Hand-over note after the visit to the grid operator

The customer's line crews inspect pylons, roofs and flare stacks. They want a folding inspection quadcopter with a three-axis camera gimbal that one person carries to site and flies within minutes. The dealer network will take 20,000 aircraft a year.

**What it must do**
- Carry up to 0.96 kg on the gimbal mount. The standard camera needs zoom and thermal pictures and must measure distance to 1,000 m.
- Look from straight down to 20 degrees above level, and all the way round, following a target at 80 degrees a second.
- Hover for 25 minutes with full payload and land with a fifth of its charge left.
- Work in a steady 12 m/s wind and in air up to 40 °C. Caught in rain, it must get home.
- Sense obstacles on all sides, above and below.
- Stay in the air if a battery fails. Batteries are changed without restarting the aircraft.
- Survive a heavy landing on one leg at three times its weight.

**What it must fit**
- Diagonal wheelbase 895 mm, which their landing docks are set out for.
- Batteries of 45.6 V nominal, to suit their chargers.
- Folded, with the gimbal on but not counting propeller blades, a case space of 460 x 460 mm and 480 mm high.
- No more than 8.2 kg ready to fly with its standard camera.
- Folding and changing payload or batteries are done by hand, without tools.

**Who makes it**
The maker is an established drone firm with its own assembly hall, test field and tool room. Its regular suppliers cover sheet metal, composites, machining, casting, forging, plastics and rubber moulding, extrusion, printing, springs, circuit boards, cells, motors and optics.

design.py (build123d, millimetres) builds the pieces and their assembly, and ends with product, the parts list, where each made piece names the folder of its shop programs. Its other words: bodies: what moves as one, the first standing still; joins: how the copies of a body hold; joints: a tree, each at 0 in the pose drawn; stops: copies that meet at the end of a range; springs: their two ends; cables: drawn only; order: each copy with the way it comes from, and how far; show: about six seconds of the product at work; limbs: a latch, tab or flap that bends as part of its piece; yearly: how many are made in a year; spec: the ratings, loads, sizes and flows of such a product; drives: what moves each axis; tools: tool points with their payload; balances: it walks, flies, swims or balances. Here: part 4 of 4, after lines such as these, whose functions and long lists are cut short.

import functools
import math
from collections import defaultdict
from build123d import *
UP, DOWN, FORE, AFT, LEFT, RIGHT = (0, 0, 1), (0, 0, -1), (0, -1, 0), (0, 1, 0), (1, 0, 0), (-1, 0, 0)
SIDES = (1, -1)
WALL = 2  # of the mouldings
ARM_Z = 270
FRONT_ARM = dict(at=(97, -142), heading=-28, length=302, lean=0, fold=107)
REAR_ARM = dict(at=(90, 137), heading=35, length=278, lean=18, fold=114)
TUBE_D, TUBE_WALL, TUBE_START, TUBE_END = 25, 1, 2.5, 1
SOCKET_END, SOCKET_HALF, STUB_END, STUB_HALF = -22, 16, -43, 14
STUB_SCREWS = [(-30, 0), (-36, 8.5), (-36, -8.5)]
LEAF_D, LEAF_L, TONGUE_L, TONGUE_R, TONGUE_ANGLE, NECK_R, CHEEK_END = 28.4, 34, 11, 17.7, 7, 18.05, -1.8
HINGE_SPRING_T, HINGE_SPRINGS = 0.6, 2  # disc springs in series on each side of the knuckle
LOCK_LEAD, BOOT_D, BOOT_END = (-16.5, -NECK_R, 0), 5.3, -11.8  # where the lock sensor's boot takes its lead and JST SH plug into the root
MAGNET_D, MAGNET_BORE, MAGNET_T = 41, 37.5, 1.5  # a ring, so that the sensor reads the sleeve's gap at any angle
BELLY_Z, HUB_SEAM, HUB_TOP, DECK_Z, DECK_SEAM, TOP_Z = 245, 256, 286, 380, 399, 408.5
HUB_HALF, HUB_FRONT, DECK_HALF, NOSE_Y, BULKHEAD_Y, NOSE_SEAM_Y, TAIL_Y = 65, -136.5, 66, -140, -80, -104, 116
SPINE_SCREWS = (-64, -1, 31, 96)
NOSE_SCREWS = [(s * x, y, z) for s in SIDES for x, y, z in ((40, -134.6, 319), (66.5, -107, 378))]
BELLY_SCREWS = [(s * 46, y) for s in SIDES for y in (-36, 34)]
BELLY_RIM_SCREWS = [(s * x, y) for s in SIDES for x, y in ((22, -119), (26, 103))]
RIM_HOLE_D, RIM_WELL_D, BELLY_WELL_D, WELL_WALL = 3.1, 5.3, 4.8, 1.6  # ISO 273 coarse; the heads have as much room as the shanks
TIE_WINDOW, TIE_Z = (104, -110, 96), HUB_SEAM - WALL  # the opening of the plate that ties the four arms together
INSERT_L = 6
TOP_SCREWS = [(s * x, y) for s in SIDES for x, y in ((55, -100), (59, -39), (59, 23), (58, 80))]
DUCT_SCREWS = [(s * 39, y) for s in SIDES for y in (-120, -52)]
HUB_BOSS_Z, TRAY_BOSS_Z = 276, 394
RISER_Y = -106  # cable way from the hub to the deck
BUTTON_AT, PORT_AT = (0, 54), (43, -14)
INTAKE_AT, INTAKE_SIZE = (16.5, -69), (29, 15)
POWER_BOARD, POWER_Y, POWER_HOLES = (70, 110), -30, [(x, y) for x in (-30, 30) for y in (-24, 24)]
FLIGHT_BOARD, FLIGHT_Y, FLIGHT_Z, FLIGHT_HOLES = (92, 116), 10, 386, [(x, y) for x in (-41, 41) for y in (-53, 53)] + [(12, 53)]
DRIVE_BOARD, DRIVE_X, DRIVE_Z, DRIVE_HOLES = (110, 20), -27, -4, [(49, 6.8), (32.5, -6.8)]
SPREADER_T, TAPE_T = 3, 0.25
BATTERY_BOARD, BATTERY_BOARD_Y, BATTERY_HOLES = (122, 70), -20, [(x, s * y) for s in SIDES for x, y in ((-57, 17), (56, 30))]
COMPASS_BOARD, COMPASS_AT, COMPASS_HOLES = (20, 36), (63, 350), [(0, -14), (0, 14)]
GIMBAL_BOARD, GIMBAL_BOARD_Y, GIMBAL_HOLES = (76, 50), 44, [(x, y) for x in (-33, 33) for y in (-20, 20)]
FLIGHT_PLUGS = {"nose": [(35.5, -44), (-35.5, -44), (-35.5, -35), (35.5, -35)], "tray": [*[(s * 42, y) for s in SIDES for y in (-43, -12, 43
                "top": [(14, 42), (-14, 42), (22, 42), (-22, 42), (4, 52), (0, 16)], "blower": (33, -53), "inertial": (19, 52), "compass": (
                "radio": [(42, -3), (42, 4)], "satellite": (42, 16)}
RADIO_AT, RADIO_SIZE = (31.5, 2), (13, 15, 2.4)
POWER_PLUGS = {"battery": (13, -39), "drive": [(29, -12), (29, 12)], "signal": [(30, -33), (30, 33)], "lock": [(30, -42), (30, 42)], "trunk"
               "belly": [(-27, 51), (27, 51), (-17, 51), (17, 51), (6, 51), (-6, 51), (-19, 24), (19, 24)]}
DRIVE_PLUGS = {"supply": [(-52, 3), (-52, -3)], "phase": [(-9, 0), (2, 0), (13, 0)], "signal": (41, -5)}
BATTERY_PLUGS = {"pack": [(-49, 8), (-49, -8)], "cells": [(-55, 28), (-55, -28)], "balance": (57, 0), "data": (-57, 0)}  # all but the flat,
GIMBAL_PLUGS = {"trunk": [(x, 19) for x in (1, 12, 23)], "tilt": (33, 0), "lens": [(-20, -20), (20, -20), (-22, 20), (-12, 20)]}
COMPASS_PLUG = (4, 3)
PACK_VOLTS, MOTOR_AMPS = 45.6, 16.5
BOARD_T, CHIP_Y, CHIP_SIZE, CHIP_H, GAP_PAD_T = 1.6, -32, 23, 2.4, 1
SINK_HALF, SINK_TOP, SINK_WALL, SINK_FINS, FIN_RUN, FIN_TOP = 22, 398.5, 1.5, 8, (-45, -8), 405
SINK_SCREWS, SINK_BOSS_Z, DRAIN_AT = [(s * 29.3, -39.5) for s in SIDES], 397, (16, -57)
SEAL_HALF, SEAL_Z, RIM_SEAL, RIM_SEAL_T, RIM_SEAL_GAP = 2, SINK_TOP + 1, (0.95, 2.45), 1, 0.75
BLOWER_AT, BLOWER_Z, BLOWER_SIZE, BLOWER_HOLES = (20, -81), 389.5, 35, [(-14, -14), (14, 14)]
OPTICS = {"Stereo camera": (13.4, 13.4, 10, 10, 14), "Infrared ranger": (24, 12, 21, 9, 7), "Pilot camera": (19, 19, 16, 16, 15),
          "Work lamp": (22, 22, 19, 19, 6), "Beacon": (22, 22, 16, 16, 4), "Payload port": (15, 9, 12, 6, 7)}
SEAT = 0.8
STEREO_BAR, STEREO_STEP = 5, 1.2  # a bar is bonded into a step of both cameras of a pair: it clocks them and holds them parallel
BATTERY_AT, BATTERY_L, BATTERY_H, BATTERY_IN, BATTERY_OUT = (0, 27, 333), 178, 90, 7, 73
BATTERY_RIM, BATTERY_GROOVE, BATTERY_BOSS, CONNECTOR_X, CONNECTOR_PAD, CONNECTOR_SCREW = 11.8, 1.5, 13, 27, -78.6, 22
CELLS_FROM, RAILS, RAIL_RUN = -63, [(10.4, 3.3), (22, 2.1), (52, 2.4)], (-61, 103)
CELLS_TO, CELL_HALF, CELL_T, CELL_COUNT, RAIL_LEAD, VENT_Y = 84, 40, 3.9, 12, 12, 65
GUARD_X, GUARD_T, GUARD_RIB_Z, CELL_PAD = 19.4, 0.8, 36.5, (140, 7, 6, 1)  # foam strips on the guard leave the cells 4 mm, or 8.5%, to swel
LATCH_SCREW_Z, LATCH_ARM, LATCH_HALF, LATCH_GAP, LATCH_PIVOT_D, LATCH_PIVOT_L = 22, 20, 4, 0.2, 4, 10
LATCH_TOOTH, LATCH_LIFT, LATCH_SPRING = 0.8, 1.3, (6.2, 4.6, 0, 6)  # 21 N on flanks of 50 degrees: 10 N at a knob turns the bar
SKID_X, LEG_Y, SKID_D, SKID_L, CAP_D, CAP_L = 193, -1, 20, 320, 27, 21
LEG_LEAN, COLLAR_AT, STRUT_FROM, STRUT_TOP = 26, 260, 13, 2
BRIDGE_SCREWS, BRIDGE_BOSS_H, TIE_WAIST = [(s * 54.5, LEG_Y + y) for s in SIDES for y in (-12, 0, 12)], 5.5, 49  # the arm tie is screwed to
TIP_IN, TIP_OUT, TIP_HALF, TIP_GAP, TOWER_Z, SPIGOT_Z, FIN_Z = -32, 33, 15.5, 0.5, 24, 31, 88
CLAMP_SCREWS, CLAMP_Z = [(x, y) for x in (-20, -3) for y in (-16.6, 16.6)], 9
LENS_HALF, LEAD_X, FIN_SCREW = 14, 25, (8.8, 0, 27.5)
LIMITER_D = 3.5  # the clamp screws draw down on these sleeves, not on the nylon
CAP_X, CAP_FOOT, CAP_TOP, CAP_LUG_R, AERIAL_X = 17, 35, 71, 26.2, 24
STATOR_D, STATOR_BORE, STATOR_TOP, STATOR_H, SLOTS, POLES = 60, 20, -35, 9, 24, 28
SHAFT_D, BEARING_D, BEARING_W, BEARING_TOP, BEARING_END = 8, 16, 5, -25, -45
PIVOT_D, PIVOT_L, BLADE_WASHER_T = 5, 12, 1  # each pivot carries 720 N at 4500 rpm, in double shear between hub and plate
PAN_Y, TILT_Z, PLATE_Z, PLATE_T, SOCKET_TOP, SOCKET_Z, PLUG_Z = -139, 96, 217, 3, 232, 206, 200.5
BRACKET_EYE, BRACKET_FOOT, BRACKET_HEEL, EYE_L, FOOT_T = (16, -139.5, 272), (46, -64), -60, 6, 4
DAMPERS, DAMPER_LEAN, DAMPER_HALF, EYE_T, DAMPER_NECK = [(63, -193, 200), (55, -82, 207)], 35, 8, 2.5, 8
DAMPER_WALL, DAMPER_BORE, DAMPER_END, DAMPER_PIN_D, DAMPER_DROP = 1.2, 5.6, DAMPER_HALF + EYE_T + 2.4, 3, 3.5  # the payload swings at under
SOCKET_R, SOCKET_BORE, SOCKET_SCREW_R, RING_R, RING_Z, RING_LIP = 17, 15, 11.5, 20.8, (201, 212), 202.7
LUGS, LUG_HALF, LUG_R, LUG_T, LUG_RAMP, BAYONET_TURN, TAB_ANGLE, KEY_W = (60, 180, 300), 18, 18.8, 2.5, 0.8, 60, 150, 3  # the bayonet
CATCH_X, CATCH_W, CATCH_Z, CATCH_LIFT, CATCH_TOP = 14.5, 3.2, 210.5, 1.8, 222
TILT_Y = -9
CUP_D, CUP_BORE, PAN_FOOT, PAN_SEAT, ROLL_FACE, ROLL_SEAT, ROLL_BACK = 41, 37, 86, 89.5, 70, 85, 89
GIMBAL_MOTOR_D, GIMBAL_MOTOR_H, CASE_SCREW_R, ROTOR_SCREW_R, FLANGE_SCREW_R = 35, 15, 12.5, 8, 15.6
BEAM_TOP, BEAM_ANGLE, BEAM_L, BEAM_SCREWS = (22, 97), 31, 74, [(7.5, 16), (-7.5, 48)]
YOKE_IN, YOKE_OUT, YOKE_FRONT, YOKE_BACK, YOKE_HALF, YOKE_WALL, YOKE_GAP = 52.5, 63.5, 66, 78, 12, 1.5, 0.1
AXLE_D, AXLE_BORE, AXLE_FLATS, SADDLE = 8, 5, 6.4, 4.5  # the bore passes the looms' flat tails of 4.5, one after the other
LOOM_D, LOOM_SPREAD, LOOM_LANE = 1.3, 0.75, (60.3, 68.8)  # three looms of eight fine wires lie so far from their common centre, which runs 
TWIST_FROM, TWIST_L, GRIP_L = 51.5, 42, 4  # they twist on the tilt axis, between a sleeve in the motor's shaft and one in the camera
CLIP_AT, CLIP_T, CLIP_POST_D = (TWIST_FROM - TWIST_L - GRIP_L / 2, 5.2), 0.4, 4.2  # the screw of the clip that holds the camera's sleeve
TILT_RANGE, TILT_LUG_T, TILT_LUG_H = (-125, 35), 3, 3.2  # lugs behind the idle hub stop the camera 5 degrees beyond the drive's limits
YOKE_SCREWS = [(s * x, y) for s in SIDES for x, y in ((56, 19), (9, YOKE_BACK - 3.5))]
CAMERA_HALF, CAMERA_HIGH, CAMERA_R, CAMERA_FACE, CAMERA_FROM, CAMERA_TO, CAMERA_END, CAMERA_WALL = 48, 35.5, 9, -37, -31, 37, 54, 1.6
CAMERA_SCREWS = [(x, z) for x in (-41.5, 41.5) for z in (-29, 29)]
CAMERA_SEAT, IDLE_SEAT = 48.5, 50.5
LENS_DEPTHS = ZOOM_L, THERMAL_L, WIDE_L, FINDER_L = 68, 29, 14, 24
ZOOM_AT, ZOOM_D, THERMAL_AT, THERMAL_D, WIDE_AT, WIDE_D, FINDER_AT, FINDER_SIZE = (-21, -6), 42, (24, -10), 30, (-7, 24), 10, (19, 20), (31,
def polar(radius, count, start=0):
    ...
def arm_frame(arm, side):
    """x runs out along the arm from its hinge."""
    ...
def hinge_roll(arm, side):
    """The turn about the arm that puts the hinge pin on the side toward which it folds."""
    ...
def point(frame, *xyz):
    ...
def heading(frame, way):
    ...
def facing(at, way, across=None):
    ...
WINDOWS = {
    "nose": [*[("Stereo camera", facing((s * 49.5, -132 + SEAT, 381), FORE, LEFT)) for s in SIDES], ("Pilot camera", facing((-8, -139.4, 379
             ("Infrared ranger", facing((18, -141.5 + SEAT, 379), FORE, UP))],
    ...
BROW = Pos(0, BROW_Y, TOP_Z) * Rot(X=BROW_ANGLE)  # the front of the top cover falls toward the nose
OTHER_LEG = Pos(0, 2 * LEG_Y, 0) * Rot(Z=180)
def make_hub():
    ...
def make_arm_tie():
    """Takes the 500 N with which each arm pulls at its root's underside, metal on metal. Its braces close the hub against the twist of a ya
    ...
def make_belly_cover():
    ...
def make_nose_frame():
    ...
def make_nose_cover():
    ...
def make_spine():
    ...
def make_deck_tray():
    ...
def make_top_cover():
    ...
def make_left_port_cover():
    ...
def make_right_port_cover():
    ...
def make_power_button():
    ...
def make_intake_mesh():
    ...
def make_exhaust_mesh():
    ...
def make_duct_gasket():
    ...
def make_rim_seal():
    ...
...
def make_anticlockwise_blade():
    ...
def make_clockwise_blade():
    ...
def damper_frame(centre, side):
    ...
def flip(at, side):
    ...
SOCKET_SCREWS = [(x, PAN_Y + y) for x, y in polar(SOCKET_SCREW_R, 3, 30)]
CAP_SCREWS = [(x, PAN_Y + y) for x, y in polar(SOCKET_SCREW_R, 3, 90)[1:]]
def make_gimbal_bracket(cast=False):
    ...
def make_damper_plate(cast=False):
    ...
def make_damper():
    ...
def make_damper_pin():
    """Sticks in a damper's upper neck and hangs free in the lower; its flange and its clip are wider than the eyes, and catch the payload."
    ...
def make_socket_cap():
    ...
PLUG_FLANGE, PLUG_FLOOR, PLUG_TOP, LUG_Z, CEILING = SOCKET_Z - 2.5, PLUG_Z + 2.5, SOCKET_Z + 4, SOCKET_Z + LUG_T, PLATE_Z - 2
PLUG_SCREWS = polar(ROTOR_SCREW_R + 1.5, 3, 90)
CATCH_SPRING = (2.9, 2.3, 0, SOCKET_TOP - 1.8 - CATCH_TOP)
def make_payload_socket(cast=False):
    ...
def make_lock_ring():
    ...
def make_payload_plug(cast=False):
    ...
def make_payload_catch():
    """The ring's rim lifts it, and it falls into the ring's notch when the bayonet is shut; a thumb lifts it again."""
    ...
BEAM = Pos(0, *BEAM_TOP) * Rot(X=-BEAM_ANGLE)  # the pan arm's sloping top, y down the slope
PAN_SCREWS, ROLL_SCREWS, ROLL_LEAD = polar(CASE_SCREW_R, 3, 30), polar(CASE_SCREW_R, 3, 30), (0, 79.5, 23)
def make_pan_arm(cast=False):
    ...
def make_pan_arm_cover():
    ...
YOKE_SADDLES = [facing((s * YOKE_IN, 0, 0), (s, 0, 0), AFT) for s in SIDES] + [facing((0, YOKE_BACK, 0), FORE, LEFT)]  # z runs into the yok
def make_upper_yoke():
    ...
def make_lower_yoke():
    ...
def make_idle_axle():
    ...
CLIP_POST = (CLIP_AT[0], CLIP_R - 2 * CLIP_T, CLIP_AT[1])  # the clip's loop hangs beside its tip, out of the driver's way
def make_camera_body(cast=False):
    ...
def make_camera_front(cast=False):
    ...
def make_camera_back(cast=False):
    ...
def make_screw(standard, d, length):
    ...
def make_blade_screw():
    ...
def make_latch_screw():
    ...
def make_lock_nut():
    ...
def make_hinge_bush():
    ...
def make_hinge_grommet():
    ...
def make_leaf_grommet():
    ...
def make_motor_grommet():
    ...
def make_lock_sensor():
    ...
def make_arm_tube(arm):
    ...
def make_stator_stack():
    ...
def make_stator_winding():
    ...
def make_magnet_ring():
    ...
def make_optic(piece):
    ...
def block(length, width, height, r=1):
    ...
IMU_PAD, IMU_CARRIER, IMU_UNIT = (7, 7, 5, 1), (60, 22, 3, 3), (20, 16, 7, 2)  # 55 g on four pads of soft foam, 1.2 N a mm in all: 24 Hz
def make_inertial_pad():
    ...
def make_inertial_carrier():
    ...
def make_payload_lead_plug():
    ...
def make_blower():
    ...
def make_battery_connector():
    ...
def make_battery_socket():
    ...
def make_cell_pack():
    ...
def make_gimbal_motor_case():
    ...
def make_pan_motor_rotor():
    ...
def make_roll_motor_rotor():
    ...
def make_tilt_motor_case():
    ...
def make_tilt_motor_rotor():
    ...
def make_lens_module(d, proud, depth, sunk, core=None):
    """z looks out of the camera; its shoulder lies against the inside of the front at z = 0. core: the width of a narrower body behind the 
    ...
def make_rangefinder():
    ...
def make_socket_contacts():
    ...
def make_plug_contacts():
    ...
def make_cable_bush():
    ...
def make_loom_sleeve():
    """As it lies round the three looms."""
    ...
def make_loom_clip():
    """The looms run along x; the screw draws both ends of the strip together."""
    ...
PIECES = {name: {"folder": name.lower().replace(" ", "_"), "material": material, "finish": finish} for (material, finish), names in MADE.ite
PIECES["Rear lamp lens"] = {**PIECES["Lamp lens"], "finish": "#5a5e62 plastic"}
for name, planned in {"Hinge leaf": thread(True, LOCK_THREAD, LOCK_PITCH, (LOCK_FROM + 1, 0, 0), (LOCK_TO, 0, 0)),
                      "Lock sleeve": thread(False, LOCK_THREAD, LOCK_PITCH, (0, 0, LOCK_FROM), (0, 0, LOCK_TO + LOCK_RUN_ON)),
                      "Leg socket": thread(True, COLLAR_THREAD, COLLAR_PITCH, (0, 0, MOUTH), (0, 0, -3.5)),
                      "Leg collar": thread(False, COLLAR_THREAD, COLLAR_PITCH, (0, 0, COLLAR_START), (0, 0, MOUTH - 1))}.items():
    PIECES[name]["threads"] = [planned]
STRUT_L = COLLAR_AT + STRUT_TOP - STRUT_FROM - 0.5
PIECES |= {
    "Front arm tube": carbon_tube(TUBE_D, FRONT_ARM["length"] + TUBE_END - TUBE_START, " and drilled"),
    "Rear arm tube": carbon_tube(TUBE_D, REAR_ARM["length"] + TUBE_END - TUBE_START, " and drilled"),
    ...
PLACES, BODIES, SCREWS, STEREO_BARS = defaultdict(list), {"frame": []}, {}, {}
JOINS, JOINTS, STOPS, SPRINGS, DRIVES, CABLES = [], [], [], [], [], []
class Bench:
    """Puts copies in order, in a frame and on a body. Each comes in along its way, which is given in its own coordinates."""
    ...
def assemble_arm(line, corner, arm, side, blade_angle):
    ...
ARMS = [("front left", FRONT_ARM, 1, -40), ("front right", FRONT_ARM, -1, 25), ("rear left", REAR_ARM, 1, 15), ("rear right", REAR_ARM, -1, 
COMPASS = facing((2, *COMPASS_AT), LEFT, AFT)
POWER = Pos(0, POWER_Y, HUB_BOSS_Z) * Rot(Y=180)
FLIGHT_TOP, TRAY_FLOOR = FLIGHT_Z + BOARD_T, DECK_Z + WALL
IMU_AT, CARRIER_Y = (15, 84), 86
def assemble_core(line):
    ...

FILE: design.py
def assemble_deck(line):
    # The roof is sealed; the upright seam of the nose and the belly's seam drain, and have no gaskets
    tray = line.put("Deck tray")
    line.screw("TAPPING", 2.9, 9.5, [(0, y, TRAY_FLOOR) for y in SPINE_SCREWS])
    line.optics("tray", tray)
    computer = Bench(Pos(0, FLIGHT_Y, FLIGHT_Z))
    card = computer.put("Flight board")
    chip = computer.put("Vision processor", Pos(0, CHIP_Y, BOARD_T), solder=card)
    for s in SIDES:
        computer.put("Service port", Pos(s * PORT_AT[0], PORT_AT[1] - FLIGHT_Y, BOARD_T), solder=card)
        computer.put("Radio module", Pos(*flip(RADIO_AT, s), BOARD_T), solder=card)
    computer.put("Thermal pad", Pos(0, CHIP_Y, BOARD_T + CHIP_H), glue=chip)  # by its adhesive face
    line.group("computer", computer, UP, 30)
    line.screw("TAPPING", 2.2, 6.5, [(x, FLIGHT_Y + y, FLIGHT_TOP) for x, y in FLIGHT_HOLES])
    pads = [line.put("Inertial pad", Pos(x, CARRIER_Y + y, TRAY_FLOOR), glue=tray) for x in (-25, 25) for y in (-7, 7)]
    carrier = line.put("Inertial carrier", Pos(0, CARRIER_Y, TRAY_FLOOR + IMU_PAD[2]))
    JOINS.extend([carrier, pad, "glue"] for pad in pads)
    for s in SIDES:
        line.put("Inertial unit", Pos(*flip(IMU_AT, s), TRAY_FLOOR + IMU_PAD[2] + IMU_CARRIER[2]), glue=carrier)
    face = Bench()
    face.optics("nose", face.put("Nose cover", way=FORE))
    line.group("nose cover", face, FORE, 40)
    sink = line.put("Heat sink")
    line.screw("TAPPING", 2.2, 16, [(x, FLIGHT_Y + y, SINK_BOSS_Z) for x, y in SINK_SCREWS])
    for s in SIDES:
        line.put("Blower", Pos(s * BLOWER_AT[0], BLOWER_AT[1], BLOWER_Z))
        line.screw("TAPPING", 2.2, 9.5, [(s * BLOWER_AT[0] + x, BLOWER_AT[1] + y, BLOWER_Z + 1.5) for x, y in BLOWER_HOLES])
    line.put("Duct gasket", Pos(Z=SINK_TOP), glue=sink)  # by its adhesive face
    line.screw("TAPPING", 2.2, 16, NOSE_SCREWS[::2], FORE)
    line.screw("TAPPING", 2.2, 9.5, NOSE_SCREWS[1::2], FORE)
    lid = Bench()
    cover = lid.put("Top cover")
    lid.optics("top", cover)
    lid.put("Rim seal", Pos(Z=DECK_SEAM + RIM_SEAL_GAP - RIM_SEAL_T), DOWN)
    lid.put("Power button", Pos(*BUTTON_AT, TOP_Z - SEAT), snap=cover)
    for s, name in zip(SIDES, ("Left port cover", "Right port cover")):
        lid.put(name, Pos(Z=TOP_Z - SEAT), body=name.lower())
        lid.joint(name.lower(), "slide", "frame", (s * PORT_AT[0], PORT_AT[1], TOP_Z), UP, range=[0, 20], loose=True)  # it sticks by its squeezed plug
        lid.put("Intake mesh", BROW * Pos(s * INTAKE_AT[0], INTAKE_AT[1], -SEAT), glue=cover)
        lid.put("Exhaust mesh", Pos(Z=TOP_Z - SEAT + 0.25) * Rot(Y=90 - 90 * s) * Pos(Z=-0.25), (0, 0, s), glue=cover)
    line.group("top", lid, UP, 30)
    line.screw("TAPPING", 2.2, 6.5, [(x, y, TRAY_BOSS_Z + 1.3) for x, y in TOP_SCREWS])
    line.screw("ISO7045", 2, 6, [(x, y, SINK_TOP + 1.3) for x, y in DUCT_SCREWS], travel=12)


def assemble_belly_and_legs(line):
    line.put("Arm tie", Pos(Z=TIE_Z), DOWN)
    line.screw("ISO7380", 3, 6, [point(arm_frame(arm, side), x, y, TIE_Z - ARM_Z) for _, arm, side, _ in ARMS for x, y in STUB_SCREWS], DOWN)
    line.screw("ISO7380", 3, 8, [(x, y, TIE_Z) for x, y in BRIDGE_SCREWS], DOWN)
    belly = Bench()
    ports = belly.optics("belly", belly.put("Belly cover", way=DOWN))
    line.group("belly", belly, DOWN, 60)  # its leads are plugged in while it hangs this far off
    line.screw("ISO7380", 2.5, 6, [(x, y, TIE_Z - WELL_WALL) for x, y in BELLY_RIM_SCREWS], DOWN, travel=10)
    line.screw("TAPPING", 2.2, 6.5, [(x, y, HUB_BOSS_Z - WELL_WALL) for x, y in BELLY_SCREWS], DOWN, travel=35)
    line.put("Payload lead plug", WINDOWS["belly"][-2][1], travel=8, press=ports[-2])  # held by the socket's latch springs
    for name, turn in (("left leg", Location()), ("right leg", OTHER_LEG)):
        leg = Bench(turn * LEG)
        tee = leg.put("Skid tee")
        skid = leg.put("Skid tube", Rot(X=90), travel=SKID_L, glue=tee)
        for s in SIDES:
            leg.put("Skid cap", facing((0, s * SKID_L / 2, 0), (0, s, 0)), press=skid)
        strut_tube = leg.put("Strut tube", Pos(Z=STRUT_FROM), glue=tee)
        leg.put("Leg collar", Pos(Z=COLLAR_AT))
        leg.put("Strut ring", Pos(Z=COLLAR_AT), glue=strut_tube)
        line.group(name, leg, heading(leg.frame, DOWN), 40)


def assemble_camera(centre):
    bench = Bench(centre, "camera")
    body = bench.put("Camera body")
    motor = facing((CAMERA_SEAT, 0, 0), LEFT, AFT)
    case, rotor = bench.unit([("Tilt motor case", "camera"), ("Tilt motor rotor", "yoke")], motor)
    bench.screw("ISO7045", 2, 4, [point(motor, x, y, 1.6) for x, y in polar(FLANGE_SCREW_R, 3, 60)], LEFT)
    outer, inner = bench.unit([("Tilt bearing outer", "camera"), ("Tilt bearing inner", "yoke")], facing((BEARING_W - IDLE_SEAT, 0, 0), RIGHT))
    JOINS.append([outer, body, "press"])
    bench.put("Idle axle", YOKE_SADDLES[1], body="yoke", press=inner)
    face, back = Bench(centre, "camera"), Bench(centre, "camera")
    front = face.put("Camera front")
    for piece, (x, z) in LENSES.items():
        face.put(piece, facing((x, CAMERA_FACE + 2, z), FORE, LEFT), DOWN, glue=front)
    bench.group("optics", face, FORE, 80)
    bench.screw("ISO4762", 2, 8, [(x, CAMERA_FROM - 4, z) for x, z in CAMERA_SCREWS], FORE)
    # The looms are threaded through the shaft, and gripped untwisted and 0.5 slack with the shaft in the middle of its range
    bench.put("Loom sleeve", facing((TWIST_FROM + GRIP_L / 2, 0, 0), LEFT), travel=10, body="yoke", press=rotor)
    grip = Bench(centre * facing((CLIP_AT[0], 0, 0), FORE, LEFT), "camera")
    grip.put("Loom sleeve", facing((0, 0, 0), LEFT), travel=10, clamp=grip.put("Loom clip"))
    bench.group("loom clip", grip, AFT, 45)
    bench.screw("ISO7045", 2, 5, [Vector(CLIP_POST) + (0, 2 * CLIP_T, 0)], AFT, travel=40)
    back.put("Camera back")
    back.put("Gimbal board", facing((0, GIMBAL_BOARD_Y, 0), FORE, LEFT))
    back.screw("ISO7045", 2, 6, [(x, GIMBAL_BOARD_Y - BOARD_T, z) for x, z in GIMBAL_HOLES], FORE)
    bench.group("camera back", back, AFT, 20)
    bench.screw("ISO4762", 2, 8, [(x, CAMERA_TO + 4, z) for x, z in CAMERA_SCREWS], AFT)
    DRIVES.append({"joint": "tilt", "by": [case, rotor], "rated": 0.07, "peak": 0.15, "speed": GIMBAL_SPEED, "brake": False})
    return bench


LENSES = {"Zoom camera": ZOOM_AT, "Thermal camera": THERMAL_AT, "Wide camera": WIDE_AT, "Rangefinder": FINDER_AT}
GIMBAL = Pos(0, PAN_Y, TILT_Z)
TILT = GIMBAL * Pos(Y=TILT_Y)
GIMBAL_SPEED = 360  # it slews at 90 degrees a second, but must outrun the airframe's 300


def assemble_gimbal(line):
    mount = Bench()
    plate = mount.put("Damper plate")
    catch = mount.put("Payload catch", Pos(CATCH_X, PAN_Y, CATCH_Z), DOWN, body="payload catch")
    socket = mount.put("Payload socket", Pos(Y=PAN_Y), DOWN)
    mount.put("Socket contacts", Pos(Y=PAN_Y), DOWN, glue=socket)
    mount.screw("ISO7380", 3, 8, [(x, y, CEILING) for x, y in SOCKET_SCREWS], DOWN, travel=12)
    seat = (CATCH_X, PAN_Y, CATCH_TOP)
    SPRINGS.append({"copy": mount.put("Catch spring", Pos(seat)), "from": ["frame", [*seat[:2], CATCH_TOP + CATCH_SPRING[3]]], "to": ["payload catch", seat]})
    mount.joint("payload catch", "slide", "frame", seat, UP, range=[0, CATCH_LIFT])
    STOPS.extend({"joint": "payload catch", "at": at, "between": [catch, stop]} for at, stop in ((0, socket), (CATCH_LIFT, plate)))
    mount.put("Socket cap", Pos(0, PAN_Y, PLATE_Z + PLATE_T))
    mount.screw("TAPPING", 2.2, 9.5, [(x, y, CEILING) for x, y in CAP_SCREWS], DOWN)
    bracket = mount.put("Gimbal bracket")
    for centre in DAMPERS:
        for s in SIDES:
            place = damper_frame(centre, s)
            damper = mount.put("Damper", place, snap=plate)
            JOINS.append([damper, bracket, "snap"])
            pin = mount.put("Damper pin", place * Pos(Z=DAMPER_END), travel=34, press=damper)
            mount.put("Damper clip", place * Pos(Z=-DAMPER_END - DAMPER_DROP), DOWN, 6, press=pin)
    line.group("gimbal mount", mount, FORE, 60)
    eyes = [flip(BRACKET_EYE, s) for s in SIDES]
    line.screw("ISO7380", 3, 16, [Vector(eye) - (0, EYE_L, 0) for eye in eyes], FORE)
    line.screw("TAPPING", 2.9, 13, [(s * BRACKET_FOOT[0], BRACKET_FOOT[1], BELLY_Z - FOOT_T) for s in SIDES], DOWN)

    bench = Bench(GIMBAL, "pan arm")
    bench.joint("payload", "slide", "frame", (0, 0, PAN_FOOT), DOWN, range=[0, 20], after={"payload catch": CATCH_LIFT, "payload lock": BAYONET_TURN}, comes_out=True,
                holds_by=["Lock ring-1", socket])  # once its ring is open, it drops into the hand
    bench.joint("payload lock", "hinge", "payload", (0, 0, SOCKET_Z - TILT_Z), UP, range=[0, BAYONET_TURN], after={"payload catch": CATCH_LIFT})
    bench.joint("pan", "hinge", "payload", (0, 0, PAN_FOOT), UP, "pan arm", range=[-320, 320])
    bench.joint("roll", "hinge", "pan arm", (0, ROLL_FACE, 0), FORE, "yoke", range=[-90, 60])
    bench.joint("tilt", "hinge", "yoke", (0, TILT_Y, 0), RIGHT, "camera", range=list(TILT_RANGE))
    bench.put("Cable bush", Pos(ROLL_LEAD), travel=60, press=bench.put("Pan arm"))
    roll = bench.unit([("Roll motor case", "pan arm"), ("Roll motor rotor", "yoke")], facing((0, ROLL_SEAT, 0), FORE, LEFT))
    bench.screw("ISO7380", 2.5, 6, [(x, ROLL_SEAT + 2, z) for x, z in ROLL_SCREWS], AFT)
    pan = bench.unit([("Pan motor case", "pan arm"), ("Pan motor rotor", "payload")], Pos(Z=PAN_SEAT))
    bench.screw("ISO7380", 2.5, 6, [(x, y, PAN_FOOT + 1.5) for x, y in PAN_SCREWS], DOWN)
    DRIVES.extend({"joint": name, "by": motor, "rated": 0.15, "peak": 0.3, "speed": GIMBAL_SPEED, "brake": False} for name, motor in (("roll", roll), ("pan", pan)))
    bench.put("Pan arm cover", BEAM)
    bench.screw("ISO7045", 2, 5, [point(BEAM, x, y, 1.5) for x, y in BEAM_SCREWS], heading(BEAM, UP))
    lock = bench.put("Lock ring", Pos(Z=-TILT_Z), body="payload lock")
    bench.put("Bayonet spring", Pos(Z=RING_LIP - TILT_Z), body="payload")  # the lugs' ramps draw it up to 80 N
    plug = bench.put("Payload plug", Pos(Z=-TILT_Z), body="payload")
    bench.screw("ISO7045", 2, 6, [(x, y, PLUG_FLOOR - TILT_Z) for x, y in PLUG_SCREWS], body="payload")
    STOPS.extend([{"joint": "payload", "at": 0, "between": [plug, socket]}, *[{"joint": "payload lock", "at": at, "between": [lock, plug]} for at in (0, BAYONET_TURN)]])
    bench.put("Plug contacts", Pos(Z=-TILT_Z), body="payload", glue=plug)
    bench.steps.append({"put": [bench.copy("Upper yoke", Pos(Y=TILT_Y), body="yoke")], "path": [[0, 0, 10], [0, -100, 0]]})
    bench.group("camera", assemble_camera(TILT), DOWN, 70)
    STOPS.extend({"joint": "tilt", "at": at, "between": ["Camera body-1", "Upper yoke-1"]} for at in TILT_RANGE)
    bench.put("Lower yoke", Pos(Y=TILT_Y) * Rot(Y=180), body="yoke")
    bench.screw("ISO7045", 2, 16, [(x, TILT_Y + y, -YOKE_HALF) for x, y in YOKE_SCREWS], DOWN, "yoke", 25)
    line.group("gimbal", bench, DOWN, 20)  # with its ring open


LATCH = facing((0, TAIL_Y, BATTERY_AT[2]), AFT, LEFT)
BATTERY_BOARD_AT = facing((BATTERY_BOSS, BATTERY_BOARD_Y, 0), LEFT, AFT)
BATTERIES = {"left battery": Pos(*BATTERY_AT), "right battery": Pos(*BATTERY_AT) * Rot(Y=180)}


def assemble_batteries(line):
    plate = line.put("Latch plate", LATCH)
    line.screw("TAPPING", 2.9, 9.5, [point(LATCH, 0, s * LATCH_SCREW_Z, -2.5) for s in SIDES], AFT)
    for k, (name, frame) in enumerate(BATTERIES.items(), 1):
        case, lids = Bench(frame, name), Bench(frame, name)
        shell, lid = case.put("Battery shell"), lids.put("Battery lid")
        socket = case.put("Battery socket", Pos(CONNECTOR_X, -BATTERY_L / 2), AFT, 20, glue=shell)
        case.put("Cell pack", way=RIGHT, travel=70, glue=shell)
        card = lids.put("Battery board", BATTERY_BOARD_AT)
        lids.screw("TAPPING", 2.2, 6.5, [point(BATTERY_BOARD_AT, x, y, BOARD_T) for x, y in BATTERY_HOLES], LEFT)
        lids.put("Plus sleeve", BATTERY_BOARD_AT * Pos(*BATTERY_PLUGS["cells"][0]), solder=card)
        lids.put("Battery vent", facing((BATTERY_IN + WALL, VENT_Y, 0), LEFT), glue=lid)
        middle = (CELLS_FROM + CELLS_TO) / 2
        guard = lids.put("Cell guard", facing((GUARD_X, middle, 0), LEFT, AFT), glue=lid)
        for s in SIDES:
            lids.put("Cell pad", facing((GUARD_X + GUARD_T, middle, s * GUARD_RIB_Z), LEFT, AFT), glue=guard)
        case.group(name + " lid", lids, RIGHT, 20)
        JOINS.append([lid, shell, "weld"])  # ultrasonic
        line.group(name, case, AFT, BATTERY_L + 10)
        line.joint(name, "slide", "frame", BATTERY_AT, AFT, range=[0, BATTERY_L], after={"latch.slide": LATCH_LIFT, "latch.turn": 90}, comes_out=True)
        STOPS.append({"joint": name, "at": 0, "between": [socket, f"Battery connector-{k}"]})
    bar = line.put("Latch bar", LATCH * Pos(Z=LATCH_GAP), body="latch")
    seat = LATCH * Pos(Z=LATCH_PIVOT_L - LATCH_SPRING[3])
    SPRINGS.append({"copy": line.put("Latch spring", seat), "from": ["frame", point(LATCH, 0, 0, LATCH_PIVOT_L)], "to": ["latch", tuple(seat.position)]})
    pivot = line.put("Latch screw", LATCH)
    line.joint("latch", "turn-slide", "frame", LATCH.position, AFT, range={"slide": [0, LATCH_LIFT], "turn": [0, 90]}, after={"latch.slide": LATCH_LIFT}, holds_by=[plate, bar])
    STOPS.extend([*[{"joint": "latch.turn", "at": at, "between": [bar, plate]} for at in (0, 90)],
                  *[{"joint": "latch.slide", "at": at, "between": [bar, stop]} for at, stop in ((0, plate), (LATCH_LIFT, pivot))]])


LINE = Bench()
assemble_core(LINE)
for corner in ARMS:
    assemble_arm(LINE, *corner)
assemble_deck(LINE)
assemble_belly_and_legs(LINE)
assemble_gimbal(LINE)
assemble_batteries(LINE)


# ---------------------------------------------------------------- cables

RED_WIRE, BLACK_WIRE, GREY_WIRE, FLEX = "#b02020 rubber", "black rubber", "grey rubber", "#c88a28 plastic"
WORLD, POWER_FACE = Location(), HUB_BOSS_Z - BOARD_T


def lead(d, finish, *runs):
    """A cable along straight runs of (body, frame, corners), with its corners bent as widely as four diameters."""
    bodies, corners = zip(*[(body, Vector(point(frame, *corner))) for body, frame, points in runs for corner in points])
    legs = [b - a for a, b in zip(corners, corners[1:])]
    wanted = [0, *[4 * d * math.tan(math.radians(a.get_angle(b)) / 2) + 0.3 for a, b in zip(legs, legs[1:])], 0]
    share = [min(1, 0.96 * leg.length / (a + b + 1e-6)) for leg, a, b in zip(legs, wanted, wanted[1:])]
    bends = [want * min(a, b) for want, a, b in zip(wanted, [1, *share], [*share, 1])]
    through = [[bodies[k + end], [round(v, 2) for v in corners[k + end] + leg.normalized() * bends[k + end] * (1 - 2 * end)], [round(v, 3) for v in leg.normalized()]]
               for k, leg in enumerate(legs) for end in (0, 1)]
    CABLES.append({"d": d, "finish": finish, "through": through})


def to_power(plug, z, *before):
    x, y, _ = point(POWER, *plug, 0)
    return "frame", WORLD, [*before, (x, y, z), (x, y, POWER_FACE)]


def to_flight(plug, z, *before):
    return "frame", WORLD, [*before, (plug[0], FLIGHT_Y + plug[1], z), (plug[0], FLIGHT_Y + plug[1], FLIGHT_TOP)]


def slack(strand):
    """Inside the tube the loom lies in two and a half loose turns, which give some 45 mm; the fold takes 17."""
    return [(175 - 8.5 * k, *polar(8, 1, 72 * strand + 60 * k)[0]) for k in range(16)]


def wire_arm(corner, arm, s, _):
    name, rear = corner + " arm", arm is REAR_ARM
    hinge, tip = arm_frame(arm, s) * Rot(X=hinge_roll(arm, s)), arm_frame(arm, s) * Pos(X=arm["length"])
    card = tip * Pos(DRIVE_X, 0, DRIVE_Z + BOARD_T)
    inboard = lambda y, z, strand: [(name, hinge, [*slack(strand), (LEAF_L, y, z)]), ("frame", hinge, [(STUB_END - 14, y, z)])]
    lead(9, BLACK_WIRE, (name, hinge, [(LEAF_L, -2, 0)]), ("frame", hinge, [(STUB_END, -2, 0)]))  # braided sleeve; it slides in the leaf's grommet
    bow = lambda x, z: (s * x, 64 if rear else -92, z)
    for k, (finish, (x, y)) in enumerate(zip((RED_WIRE, BLACK_WIRE), DRIVE_PLUGS["supply"])):
        plug = Vector(flip(POWER_PLUGS["drive"][rear], -s)) + (0, 2.5 - 5 * k)
        way = [bow(41 + 3 * k, 261)] + [(s * (34 + 3 * k), 18, 261)] * rear  # over the leg bridge
        lead(2.6, finish, (name, card, [(x, y, 0), (x, y, 8.4), (x - 14, y, 8.4)]), *inboard(-2, 1.5 - 3 * k, 1 + k), to_power((plug.X, plug.Y), 255 + 3 * k, *way))
    x, y = DRIVE_PLUGS["signal"]
    lead(1.8, GREY_WIRE, (name, card, [(x, y, 0), (x, y, 8), (0, -7, 8), (-60, -7, 8)]), *inboard(0.6, 0, 3), to_power(flip(POWER_PLUGS["signal"][rear], -s), 264, bow(34, 264)))
    lead(1, GREY_WIRE, ("frame", hinge, [(LOCK_LEAD[0], BOOT_END, 0), (LOCK_LEAD[0], -5, 0), (STUB_END - 14, -5, 0)]), to_power(flip(POWER_PLUGS["lock"][rear], -s), 267, bow(34, 267)))
    for (x, y), (out, across) in zip(DRIVE_PLUGS["phase"], ((-0.6, 1), (-0.6, -1), (1.1, 0))):
        lead(1.8, BLACK_WIRE, (name, tip, [(DRIVE_X + x, y, DRIVE_Z), (DRIVE_X + x, across, -9.8), (LEAD_X + out, across, -9.8), (LEAD_X + out, across, STATOR_TOP + 2)]))
    for k, plug in enumerate([FLIGHT_PLUGS["radio"][1], FLIGHT_PLUGS["satellite"]] if rear else FLIGHT_PLUGS["radio"][:1]):
        x, y, z = (CAP_X + 2.6, 0.7 - 1.4 * k, CAP_FOOT) if rear else (AERIAL_X, 0, SPIGOT_Z - 4)
        riser, level = RISER_Y - 7 + 1.3 * (k + rear), 384 + 1.3 * (k + rear)
        way = [(38, 80, 269 + 2 * k), (38, -98, 269 + 2 * k)] * rear + [(19.2, riser, 276), (19.2, riser, level), (49, -102, level), (49, -50, level), (49, -2, level + 9)]
        lead(1.2, BLACK_WIRE, (name, tip, [(x, y, z), (x, y, 9), (4, 7, 5 - 2 * k), (-84, 7, 5 - 2 * k)]), *inboard(-2, 3.6 - 7.2 * k, 4 * k), to_flight(flip(plug, s), level + 9, *[flip(p, s) for p in way]))


def wire_fuselage():
    z, back = BATTERY_AT[2], CONNECTOR_PAD - 5
    for s in SIDES:
        side = lambda *points: [flip(p, s) for p in points]
        x, y = POWER_PLUGS["battery"]
        for finish, pole, pin in zip((RED_WIRE, BLACK_WIRE), (10 * s, -10 * s), (x + 3.6 * s, x - 3.6 * s)):  # the right pack lies upside down, its plus below
            way = side((CONNECTOR_X, back, z + pole), (pin + 7, -109, z + pole), (pin, -109, 294), (pin, -109, POWER_FACE - 4), (pin, POWER_Y + y - 16, POWER_FACE - 4))
            lead(4.4, finish, ("frame", WORLD, way))  # the pair ends in an XT60 plug, which passes the bulkhead's window and the riser
        lead(1.6, GREY_WIRE, to_power((s * 0.9, POWER_PLUGS["data"][1]), 266, *side((CONNECTOR_X, back, z), (CONNECTOR_X, -92, z), (6, -100, z - 5), (6, -100, 266), (1, -86, 266))))
        x, y, _ = point(POWER, *flip(POWER_PLUGS["trunk"], -1), 0)
        way = side((x, y, POWER_FACE), (x, y, 260), (2.2, -72, 260), (2.2, -108, 260), (2.2, -108, 391), (48, -112, 391), (47, -46, 392), (36, -28, 401))
        lead(4, BLACK_WIRE, to_flight(flip(FLIGHT_PLUGS["trunk"], s), 401, *way))
        lead(1, RED_WIRE, to_flight(flip(FLIGHT_PLUGS["blower"], s), 394, *side((BLOWER_AT[0] + 14, BLOWER_AT[1], SEAL_Z), (38, BLOWER_AT[1], SEAL_Z + 1.1), (47, BLOWER_AT[1], SEAL_Z + 1.1), (47, -43, 396))))
        lead(1, GREY_WIRE, to_flight(flip(FLIGHT_PLUGS["inertial"], s), 394, *side((IMU_AT[0] + 4, IMU_AT[1] - 10, 394))))
    (x, y, z), (plug_x, plug_y) = point(COMPASS, *COMPASS_PLUG, BOARD_T + 0.9), FLIGHT_PLUGS["compass"]
    for finish, pin in zip((RED_WIRE, GREY_WIRE, GREY_WIRE, BLACK_WIRE), (-1.5, -0.5, 0.5, 1.5)):
        rise, notch = y + 8 - 0.65 * pin, COMPASS_AT[0] + 8 - 0.65 * pin
        lead(0.6, finish, to_flight((plug_x, plug_y + pin), 395, (x, y, z + pin), (x, rise, z + pin), (x, rise, 366), (x, notch, 372), (x, notch, 395)))
    for shell, windows in WINDOWS.items():
        for (piece, place), plug in zip(windows, {**FLIGHT_PLUGS, **POWER_PLUGS}[shell]):
            start, (x, y, z) = (point(place, 0, 0, -OPTICS[piece][4] - more) for more in (0, 3.2))
            if shell == "belly":
                loop = [(0.8 * x, y - math.copysign(36, y), 259 if piece == "Stereo camera" else min(z, 263) - 10), (0.5 * x, y - math.copysign(8, y), 258)]  # to hang the cover 60 mm off
                lead(2.4 if piece == "Payload port" else 1, GREY_WIRE, to_power(plug, 263, start, (x, y, 264), *loop * (piece != "Payload port")))
            elif shell == "top":  # they loop under the tail, where the cover is tipped up to plug them in
                out = math.copysign(1, plug[0])
                lead(1, GREY_WIRE, to_flight(plug, 399, start, (x, y, z), *[(0.8 * x, y - 4, z), (0.7 * x, y - 10, 400)] * (piece == "Stereo camera"), (18 * out, 80, 399), (-22 * out, 80, 400), (-22 * out, 70, 400), (20 * out, 70, 399)))
            else:
                lane = math.copysign(42 + abs(x) / 40, x)
                under_bar = [(x, -112, z - 1), (x, -112, 386)] if abs(x) < 30 else [(x, y + 0.5, 386)]
                past_blower = [*under_bar, (lane, -106, 386), (lane, -54, 390)] * (shell == "nose")
                lead(1, GREY_WIRE, to_flight(plug, 395.5, start, (x, y, z), *past_blower))


def wire_battery(name, frame):
    card, front, socket = frame * BATTERY_BOARD_AT * Pos(Z=BOARD_T), CELLS_FROM, 9 - BATTERY_L / 2
    off = lambda plug, high: (name, card, [(*plug, 0), (*plug, high)])
    for finish, cell, pole in zip((RED_WIRE, BLACK_WIRE), BATTERY_PLUGS["cells"], BATTERY_PLUGS["pack"]):
        lead(3.4, finish, off(cell, 30), (name, frame, [(BATTERY_BOSS + BOARD_T + 30, front, cell[1])]))
        lead(3.4, finish, off(pole, CONNECTOR_X - BATTERY_BOSS - BOARD_T), (name, frame, [(CONNECTOR_X, socket, pole[1])]))
    x, y, z = point(BATTERY_BOARD_AT, *BATTERY_PLUGS["balance"], BOARD_T + 2)
    lead(0.3, FLEX, off(BATTERY_PLUGS["balance"], 2), (name, frame, [(x, CELLS_TO + 1.5, z), (30, CELLS_TO + 1.5, z), (30, CELLS_TO, z)]))
    lead(1, GREY_WIRE, off(BATTERY_PLUGS["data"], CONNECTOR_X - BATTERY_BOSS - BOARD_T), (name, frame, [(CONNECTOR_X, socket, 0)]))

def wire_gimbal():
    x, y, z = point(WINDOWS["belly"][-2][1], 0, 0, 16)
    entry, face = PLATE_Z + PLATE_T + 4, GIMBAL_BOARD_Y - BOARD_T
    to_board = lambda plug, *before: ("camera", TILT, [*before, (plug[0], face - 7, plug[1]), (plug[0], face, plug[1])])
    lead(4, BLACK_WIRE, ("frame", WORLD, [(x, y, z), (x, y, 208), (0, y + 6, 208), (0, y - 20, entry), (0, PAN_Y + 7, entry)]))
    for s in SIDES:  # two looms, supply and motors in one, return and data in the other; they end on each side of the slip rings
        lead(1.8, GREY_WIRE, ("frame", Pos(s * 3.4, PAN_Y), [(0, 0, PLUG_FLOOR + 2), (0, 0, PLUG_Z)]))
        lead(1.8, GREY_WIRE, ("pan arm", GIMBAL * Pos(X=s * 0.9), [(0, GIMBAL_MOTOR_D / 2, 95.6), (0, ROLL_LEAD[1], 58), (0, ROLL_LEAD[1], GIMBAL_MOTOR_D / 2)]))
    # Each loom is eight wires of 0.38 in PTFE tape: AWG 34 of stranded copper alloy in PFA, and AWG 40 micro-coax for the USB pair.
    # Both ends are soldered to stiffened flat tails of 8 poles; they come with the camera and plug into the roll motor before the yoke is shut.
    in_yoke, in_camera = (polar(LOOM_SPREAD, 3, 180 + turn) for turn in (0, sum(TILT_RANGE) / 2))
    twist_to, over = TWIST_FROM - TWIST_L, CAMERA_HIGH - 4
    for (u, v), (y, z), (plug_x, plug_z) in zip(in_yoke, in_camera, GIMBAL_PLUGS["trunk"]):
        arm, beam, turn = LOOM_LANE[0] - u, LOOM_LANE[1] - u, twist_to - GRIP_L - 4 * LOOM_D + y
        yoke = [(-u, YOKE_BACK - SADDLE + 1), (-u, beam), (50 - u / 2, beam), (arm, YOKE_FRONT - 3 - u / 2), (arm, u), (TWIST_FROM + GRIP_L, u), (TWIST_FROM, u)]
        loop = [(turn, 15 + 3 * z, z), (4 + plug_x / 2, 17, -16), (4 + plug_x / 2, 29, -16), (plug_x, 29, over)]  # to hold the camera's back 40 off while it is plugged in
        lead(LOOM_D, GREY_WIRE, ("yoke", TILT, [(*corner, v) for corner in yoke]),
             ("camera", TILT, [(twist_to, y, z), (twist_to - GRIP_L, y, z), (turn, y, z), *loop, (plug_x, face - 0.9, over), (plug_x, face - 0.9, plug_z)]))
    lead(1, FLEX, to_board(GIMBAL_PLUGS["tilt"], (40, 13, 0), (40, 18, 0)))
    for (x, z), back, plug in zip(LENSES.values(), LENS_DEPTHS, GIMBAL_PLUGS["lens"]):
        lead(0.6, FLEX, to_board(plug, (x, CAMERA_FACE + 2 + back, z), (x, CAMERA_FACE + 4.4 + back, z)))


for corner in ARMS:
    wire_arm(*corner)
wire_fuselage()
for battery in BATTERIES.items():
    wire_battery(*battery)
wire_gimbal()


def copies(piece, shape=None):
    shape = shape or make_screw(*SCREWS[piece])
    return [place * shape for place in PLACES[piece]]


if __name__ == "__main__":
    assembly = Compound(children=[
        *copies("Hub", make_hub()),  # Hub
        *copies("Belly cover", make_belly_cover()),  # Belly cover
        *copies("Nose frame", make_nose_frame()),  # Nose frame
        *copies("Spine", make_spine()),  # Spine
        *copies("Deck tray", make_deck_tray()),  # Deck tray
        *copies("Nose cover", make_nose_cover()),  # Nose cover
        *copies("Top cover", make_top_cover()),  # Top cover
        *copies("Socket cap", make_socket_cap()),  # Socket cap
        *copies("Pan arm cover", make_pan_arm_cover()),  # Pan arm cover
        *copies("Battery shell", make_battery_shell()),  # Battery shell
        *copies("Battery lid", make_battery_lid()),  # Battery lid
        *copies("Latch bar", make_latch_bar()),  # Latch bar
        *copies("Strut ring", make_strut_ring()),  # Strut ring
        *copies("Leg collar", make_leg_collar()),  # Leg collar
        *copies("Skid tee", make_skid_tee()),  # Skid tee
        *copies("Lock sleeve", make_lock_sleeve()),  # Lock sleeve
        *copies("Tip cover", make_tip_cover()),  # Tip cover
        *copies("Anticlockwise blade", make_anticlockwise_blade()),  # Anticlockwise blade
        *copies("Clockwise blade", make_clockwise_blade()),  # Clockwise blade
        *copies("Antenna fin", make_antenna_fin()),  # Antenna fin
        *copies("Antenna base", make_antenna_base()),  # Antenna base
        *copies("Antenna cap", make_antenna_cap()),  # Antenna cap
        *copies("Lamp lens", make_lamp_lens()),  # Lamp lens
        *copies("Skid cap", make_skid_cap()),  # Skid cap
        *copies("Inertial pad", make_inertial_pad()),  # Inertial pad
        *copies("Tip gasket", make_tip_gasket()),  # Tip gasket
        *copies("Left port cover", make_left_port_cover()),  # Left port cover
        *copies("Right port cover", make_right_port_cover()),  # Right port cover
        *copies("Power button", make_power_button()),  # Power button
        *copies("Damper", make_damper()),  # Damper
        *copies("Intake mesh", make_intake_mesh()),  # Intake mesh
        *copies("Exhaust mesh", make_exhaust_mesh()),  # Exhaust mesh
        *copies("Leg socket", make_leg_socket()),  # Leg socket
        *copies("Front hinge root", make_front_hinge_root()),  # Front hinge root
        *copies("Left hinge root", make_left_hinge_root()),  # Left hinge root
        *copies("Right hinge root", make_right_hinge_root()),  # Right hinge root
        *copies("Hinge leaf", make_hinge_leaf()),  # Hinge leaf
        *copies("Pan arm", make_pan_arm()),  # Pan arm
        *copies("Upper yoke", make_upper_yoke()),  # Upper yoke
        *copies("Lower yoke", make_lower_yoke()),  # Lower yoke
        *copies("Camera body", make_camera_body()),  # Camera body
        *copies("Camera front", make_camera_front()),  # Camera front
        *copies("Camera back", make_camera_back()),  # Camera back
        *copies("Leg bridge", make_leg_bridge()),  # Leg bridge
        *copies("Latch plate", make_latch_plate()),  # Latch plate
        *copies("Motor mount", make_motor_mount()),  # Motor mount
        *copies("Motor base", make_motor_base()),  # Motor base
        *copies("Motor bell", make_motor_bell()),  # Motor bell
        *copies("Propeller hub", make_propeller_hub()),  # Propeller hub
        *copies("Gimbal bracket", make_gimbal_bracket()),  # Gimbal bracket
        *copies("Damper plate", make_damper_plate()),  # Damper plate
        *copies("Payload socket", make_payload_socket()),  # Payload socket
        *copies("Lock ring", make_lock_ring()),  # Lock ring
        *copies("Payload plug", make_payload_plug()),  # Payload plug
        *copies("Shaft spacer", make_shaft_spacer()),  # Shaft spacer
        *copies("Propeller plate", make_propeller_plate()),  # Propeller plate
        *copies("Heat sink", make_heat_sink()),  # Heat sink
        *copies("Idle axle", make_idle_axle()),  # Idle axle
        *copies("Motor shaft", make_motor_shaft()),  # Motor shaft
        *copies("Hinge pin", make_hinge_pin()),  # Hinge pin
        *copies("Rotor ring", make_rotor_ring()),  # Rotor ring
        *copies("Power board", make_power_board()),  # Power board
        *copies("Flight board", make_flight_board()),  # Flight board
        *copies("Drive board", make_drive_board()),  # Drive board
        *copies("Battery board", make_battery_board()),  # Battery board
        *copies("Compass board", make_compass_board()),  # Compass board
        *copies("Gimbal board", make_gimbal_board()),  # Gimbal board
        *copies("Rear lamp lens", make_lamp_lens()),  # Rear lamp lens
        *copies("Arm tie", make_arm_tie()),  # Arm tie
        *copies("Heat spreader", make_heat_spreader()),  # Heat spreader
        *copies("Inertial carrier", make_inertial_carrier()),  # Inertial carrier
        *copies("Duct gasket", make_duct_gasket()),  # Duct gasket
        *copies("Rim seal", make_rim_seal()),  # Rim seal
        *copies("Cell guard", make_cell_guard()),  # Cell guard
        *copies("Cell pad", make_cell_pad()),  # Cell pad
        *copies("Damper pin", make_damper_pin()),  # Damper pin
        *copies("Payload catch", make_payload_catch()),  # Payload catch
        *copies("Leaf grommet", make_leaf_grommet()),  # Leaf grommet
        *copies("Bracket insert", tube(4, 3, -INSERT_L, 0)),  # Bracket insert
        *copies("Clamp sleeve", tube(LIMITER_D, 2.7, 0, CLAMP_Z + TIP_GAP)),  # Clamp sleeve
        *copies("Damper clip", tube(9.7, DAMPER_PIN_D, -0.3, 0)),  # Damper clip
        *copies("Battery vent", block(12, 12, 0.3, 5.9)),  # Battery vent
        *copies("Plus sleeve", tube(*PLUS_SLEEVE)),  # Plus sleeve
        *copies("Thermal tape", spreader(TAPE_T)),  # Thermal tape
        *copies("Catch spring", tube(*CATCH_SPRING)),  # Catch spring
        *copies("Hinge spring", tube(10, 5.2, 0, HINGE_SPRING_T)),  # Hinge spring
        *copies("Bearing spring", tube(15.8, 13, 0, PRELOAD_T)),  # Bearing spring
        *copies("Bayonet spring", tube(33.6, 30.6, 0, PLUG_FLANGE - RING_LIP)),  # Bayonet spring
        *copies("Radio module", block(*RADIO_SIZE)),  # Radio module
        *copies("Nose stereo bar", block(STEREO_BARS["Nose stereo bar"], STEREO_BAR, STEREO_BAR, 0.2)),  # Nose stereo bar
        *copies("Side stereo bar", block(STEREO_BARS["Side stereo bar"], STEREO_BAR, STEREO_BAR, 0.2)),  # Side stereo bar
        *copies("Tail stereo bar", block(STEREO_BARS["Tail stereo bar"], STEREO_BAR, STEREO_BAR, 0.2)),  # Tail stereo bar
        *copies("Top stereo bar", block(STEREO_BARS["Top stereo bar"], STEREO_BAR, STEREO_BAR, 0.2)),  # Top stereo bar
        *copies("Belly stereo bar", block(STEREO_BARS["Belly stereo bar"], STEREO_BAR, STEREO_BAR, 0.2)),  # Belly stereo bar
        *copies("Front arm tube", make_arm_tube(FRONT_ARM)),  # Front arm tube
        *copies("Rear arm tube", make_arm_tube(REAR_ARM)),  # Rear arm tube
        *copies("Strut tube", tube(TUBE_D, TUBE_D - 2 * TUBE_WALL, 0, STRUT_L)),  # Strut tube
        *copies("Skid tube", tube(SKID_D, SKID_D - 2 * TUBE_WALL, -SKID_L / 2, SKID_L / 2)),  # Skid tube
        *copies("Stator stack", make_stator_stack()),  # Stator stack
        *copies("Stator winding", make_stator_winding()),  # Stator winding
        *copies("Magnet ring", make_magnet_ring()),  # Magnet ring
        *copies("Motor bearing inner", tube(10.68, SHAFT_D, 0, BEARING_W)),  # Motor bearing inner
        *copies("Motor bearing outer", tube(BEARING_D, 10.7, 0, BEARING_W)),  # Motor bearing outer
        *copies("Tilt bearing inner", tube(6.98, 5, 0, BEARING_W)),  # Tilt bearing inner
        *copies("Tilt bearing outer", tube(11, 7, 0, BEARING_W)),  # Tilt bearing outer
        *copies("Shaft washer", make_shaft_washer()),  # Shaft washer
        *copies("Pin washer", tube(7, 3.2, 0, 0.5)),  # Pin washer
        *copies("Blade washer", tube(10, 5.3, 0, BLADE_WASHER_T)),  # Blade washer
        *copies("Lock nut", make_lock_nut()),  # Lock nut
        *copies("Sleeve magnet", tube(MAGNET_D, MAGNET_BORE, 0, MAGNET_T)),  # Sleeve magnet
        *copies("Blade screw", make_blade_screw()),  # Blade screw
        *copies("Latch screw", make_latch_screw()),  # Latch screw
        *copies("Blade spring", tube(10, 5.3, 0, 0.5)),  # Blade spring
        *copies("Latch spring", tube(*LATCH_SPRING)),  # Latch spring
        *copies("Hinge grommet", make_hinge_grommet()),  # Hinge grommet
        *copies("Motor grommet", make_motor_grommet()),  # Motor grommet
        *copies("Hinge bush", make_hinge_bush()),  # Hinge bush
        *copies("Lock sensor", make_lock_sensor()),  # Lock sensor
        *copies("Stereo camera", make_optic("Stereo camera")),  # Stereo camera
        *copies("Infrared ranger", make_optic("Infrared ranger")),  # Infrared ranger
        *copies("Pilot camera", make_optic("Pilot camera")),  # Pilot camera
        *copies("Work lamp", make_optic("Work lamp")),  # Work lamp
        *copies("Beacon", make_optic("Beacon")),  # Beacon
        *copies("Payload port", make_optic("Payload port")),  # Payload port
        *copies("Service port", block(5, 11, 16, 2)),  # Service port
        *copies("Payload lead plug", make_payload_lead_plug()),  # Payload lead plug
        *copies("Blower", make_blower()),  # Blower
        *copies("Vision processor", block(CHIP_SIZE, CHIP_SIZE, CHIP_H)),  # Vision processor
        *copies("Inertial unit", block(*IMU_UNIT)),  # Inertial unit
        *copies("Battery connector", make_battery_connector()),  # Battery connector
        *copies("Battery socket", make_battery_socket()),  # Battery socket
        *copies("Cell pack", make_cell_pack()),  # Cell pack
        *copies("Radio antenna", block(1.2, 12, 57, 0.2)),  # Radio antenna
        *copies("Satellite antenna", tube(36, 4, 0, 28)),  # Satellite antenna
        *copies("Socket contacts", make_socket_contacts()),  # Socket contacts
        *copies("Plug contacts", make_plug_contacts()),  # Plug contacts
        *copies("Thermal pad", block(CHIP_SIZE, CHIP_SIZE, GAP_PAD_T)),  # Thermal pad
        *copies("Cable bush", make_cable_bush()),  # Cable bush
        *copies("Loom sleeve", make_loom_sleeve()),  # Loom sleeve
        *copies("Loom clip", make_loom_clip()),  # Loom clip
        *copies("Pan motor case", make_gimbal_motor_case()),  # Pan motor case
        *copies("Pan motor rotor", make_pan_motor_rotor()),  # Pan motor rotor
        *copies("Roll motor case", make_gimbal_motor_case()),  # Roll motor case
        *copies("Roll motor rotor", make_roll_motor_rotor()),  # Roll motor rotor
        *copies("Tilt motor case", make_tilt_motor_case()),  # Tilt motor case
        *copies("Tilt motor rotor", make_tilt_motor_rotor()),  # Tilt motor rotor
        *copies("Zoom camera", make_lens_module(ZOOM_D, 5.5, ZOOM_L, 1.5)),  # Zoom camera
        *copies("Thermal camera", make_lens_module(THERMAL_D, 2, THERMAL_L, 9, 21)),  # Thermal camera
        *copies("Wide camera", make_lens_module(WIDE_D, 2, WIDE_L, 1)),  # Wide camera
        *copies("Rangefinder", make_rangefinder()),  # Rangefinder
        *copies("Tapping screw 2.2x6.5"),  # Tapping screw 2.2x6.5
        *copies("Tapping screw 2.9x9.5"),  # Tapping screw 2.9x9.5
        *copies("Button screw M3x10"),  # Button screw M3x10
        *copies("Button screw M3x6"),  # Button screw M3x6
        *copies("Button screw M4x8"),  # Button screw M4x8
        *copies("Button screw M3x8"),  # Button screw M3x8
        *copies("Pan head screw M2x6"),  # Pan head screw M2x6
        *copies("Cap screw M2.5x16"),  # Cap screw M2.5x16
        *copies("Button screw M3x18"),  # Button screw M3x18
        *copies("Pan head screw M2x5"),  # Pan head screw M2x5
        *copies("Tapping screw 2.2x16"),  # Tapping screw 2.2x16
        *copies("Tapping screw 2.2x9.5"),  # Tapping screw 2.2x9.5
        *copies("Button screw M3x16"),  # Button screw M3x16
        *copies("Tapping screw 2.9x13"),  # Tapping screw 2.9x13
        *copies("Button screw M2.5x6"),  # Button screw M2.5x6
        *copies("Pan head screw M2x4"),  # Pan head screw M2x4
        *copies("Cap screw M2x8"),  # Cap screw M2x8
        *copies("Pan head screw M2x10"),  # Pan head screw M2x10
        *copies("Pan head screw M2x16"),  # Pan head screw M2x16
    ])


def flight(turns, seconds, **gimbal):
    return {"move": {**{corner + " rotor": 360 * turns for corner, *_ in ARMS}, **gimbal}, "seconds": seconds, "steady": True}


product = {
    "name": "Folding inspection quadcopter with camera gimbal",
    "yearly": 20000,
    "pieces": PIECES, "bodies": BODIES, "joins": JOINS, "joints": JOINTS, "stops": STOPS, "springs": SPRINGS, "drives": DRIVES, "order": LINE.steps,
    # Rails: 45.6 V, 2 x 35 A, from the two packs side by side, each through its 50 A of fuses, its charge and discharge switches, 4 mm2 leads and an XT60.
    #   The rotors brake into the packs. One pack alone carries the hover (29 A) and is held to 50 A; in a hot swap the emptier pack opens its charge switch.
    #   24 V, 2 A to each of two payload ports, and 12 V 3 A from the power board; 3.3 V 4 A from the flight board; 5 V 1.2 A and the encoders' 3.3 V from the gimbal board.
    # Rotor motors, held to 16.5 A each by a shunt: the drive board in the arm's tip, by three 1 mm2 leads; a 1.5 mm2 pair, fused at 24 A, and a CAN lead (500 kbit/s) reach it through hinge and tube.
    # Pan, roll and tilt motors with their encoders, 1 A peak each: three bridges on the gimbal board, by the payload lead, the slip rings and the yoke's three looms (0.5 A a wire, two wires a phase).
    # Camera modules: gimbal board, flat cables. Lock sensors and belly optics: power board, then the two trunks up the nose to the flight board.
    # Other optics, lamps, blowers, inertial units, compass and antennas: flight board, each by its own lead.
    # The power button is wired to both packs by a trunk and their data leads: it wakes them, and opens their switches.
    # There are no brakes and no stop button: the radio link stops the drives over CAN.
    "cables": CABLES,
    "limbs": [{"name": "power key", "of": "Power button-1", "box": [[-6, -6, -16], [6, 6, 2]], "at": [BUTTON_AT[0], BUTTON_AT[1] - 6, TOP_Z], "axis": [-1, 0, 0], "range": [0, 4]}],
    "balances": True,  # it flies
    "tools": [{"on": "Payload socket-1", "at": [0, PAN_Y, SOCKET_Z], "payload_kg": 0.96}],
    "show": [flight(1, 1), flight(3, 1.5, pan=60, tilt=-45), flight(5, 1.5, pan=-60, tilt=-90), flight(7, 1, pan=0, tilt=15, roll=20), flight(9, 1, tilt=0, roll=0)],
    "spec": {"grams": 6470 + 830, "volts": PACK_VOLTS,  # the aircraft with two batteries, and the camera
             "loads": [{"on": "Motor mount-1", "newtons": 45, "way": list(UP)}]},  # one rotor's full thrust
}
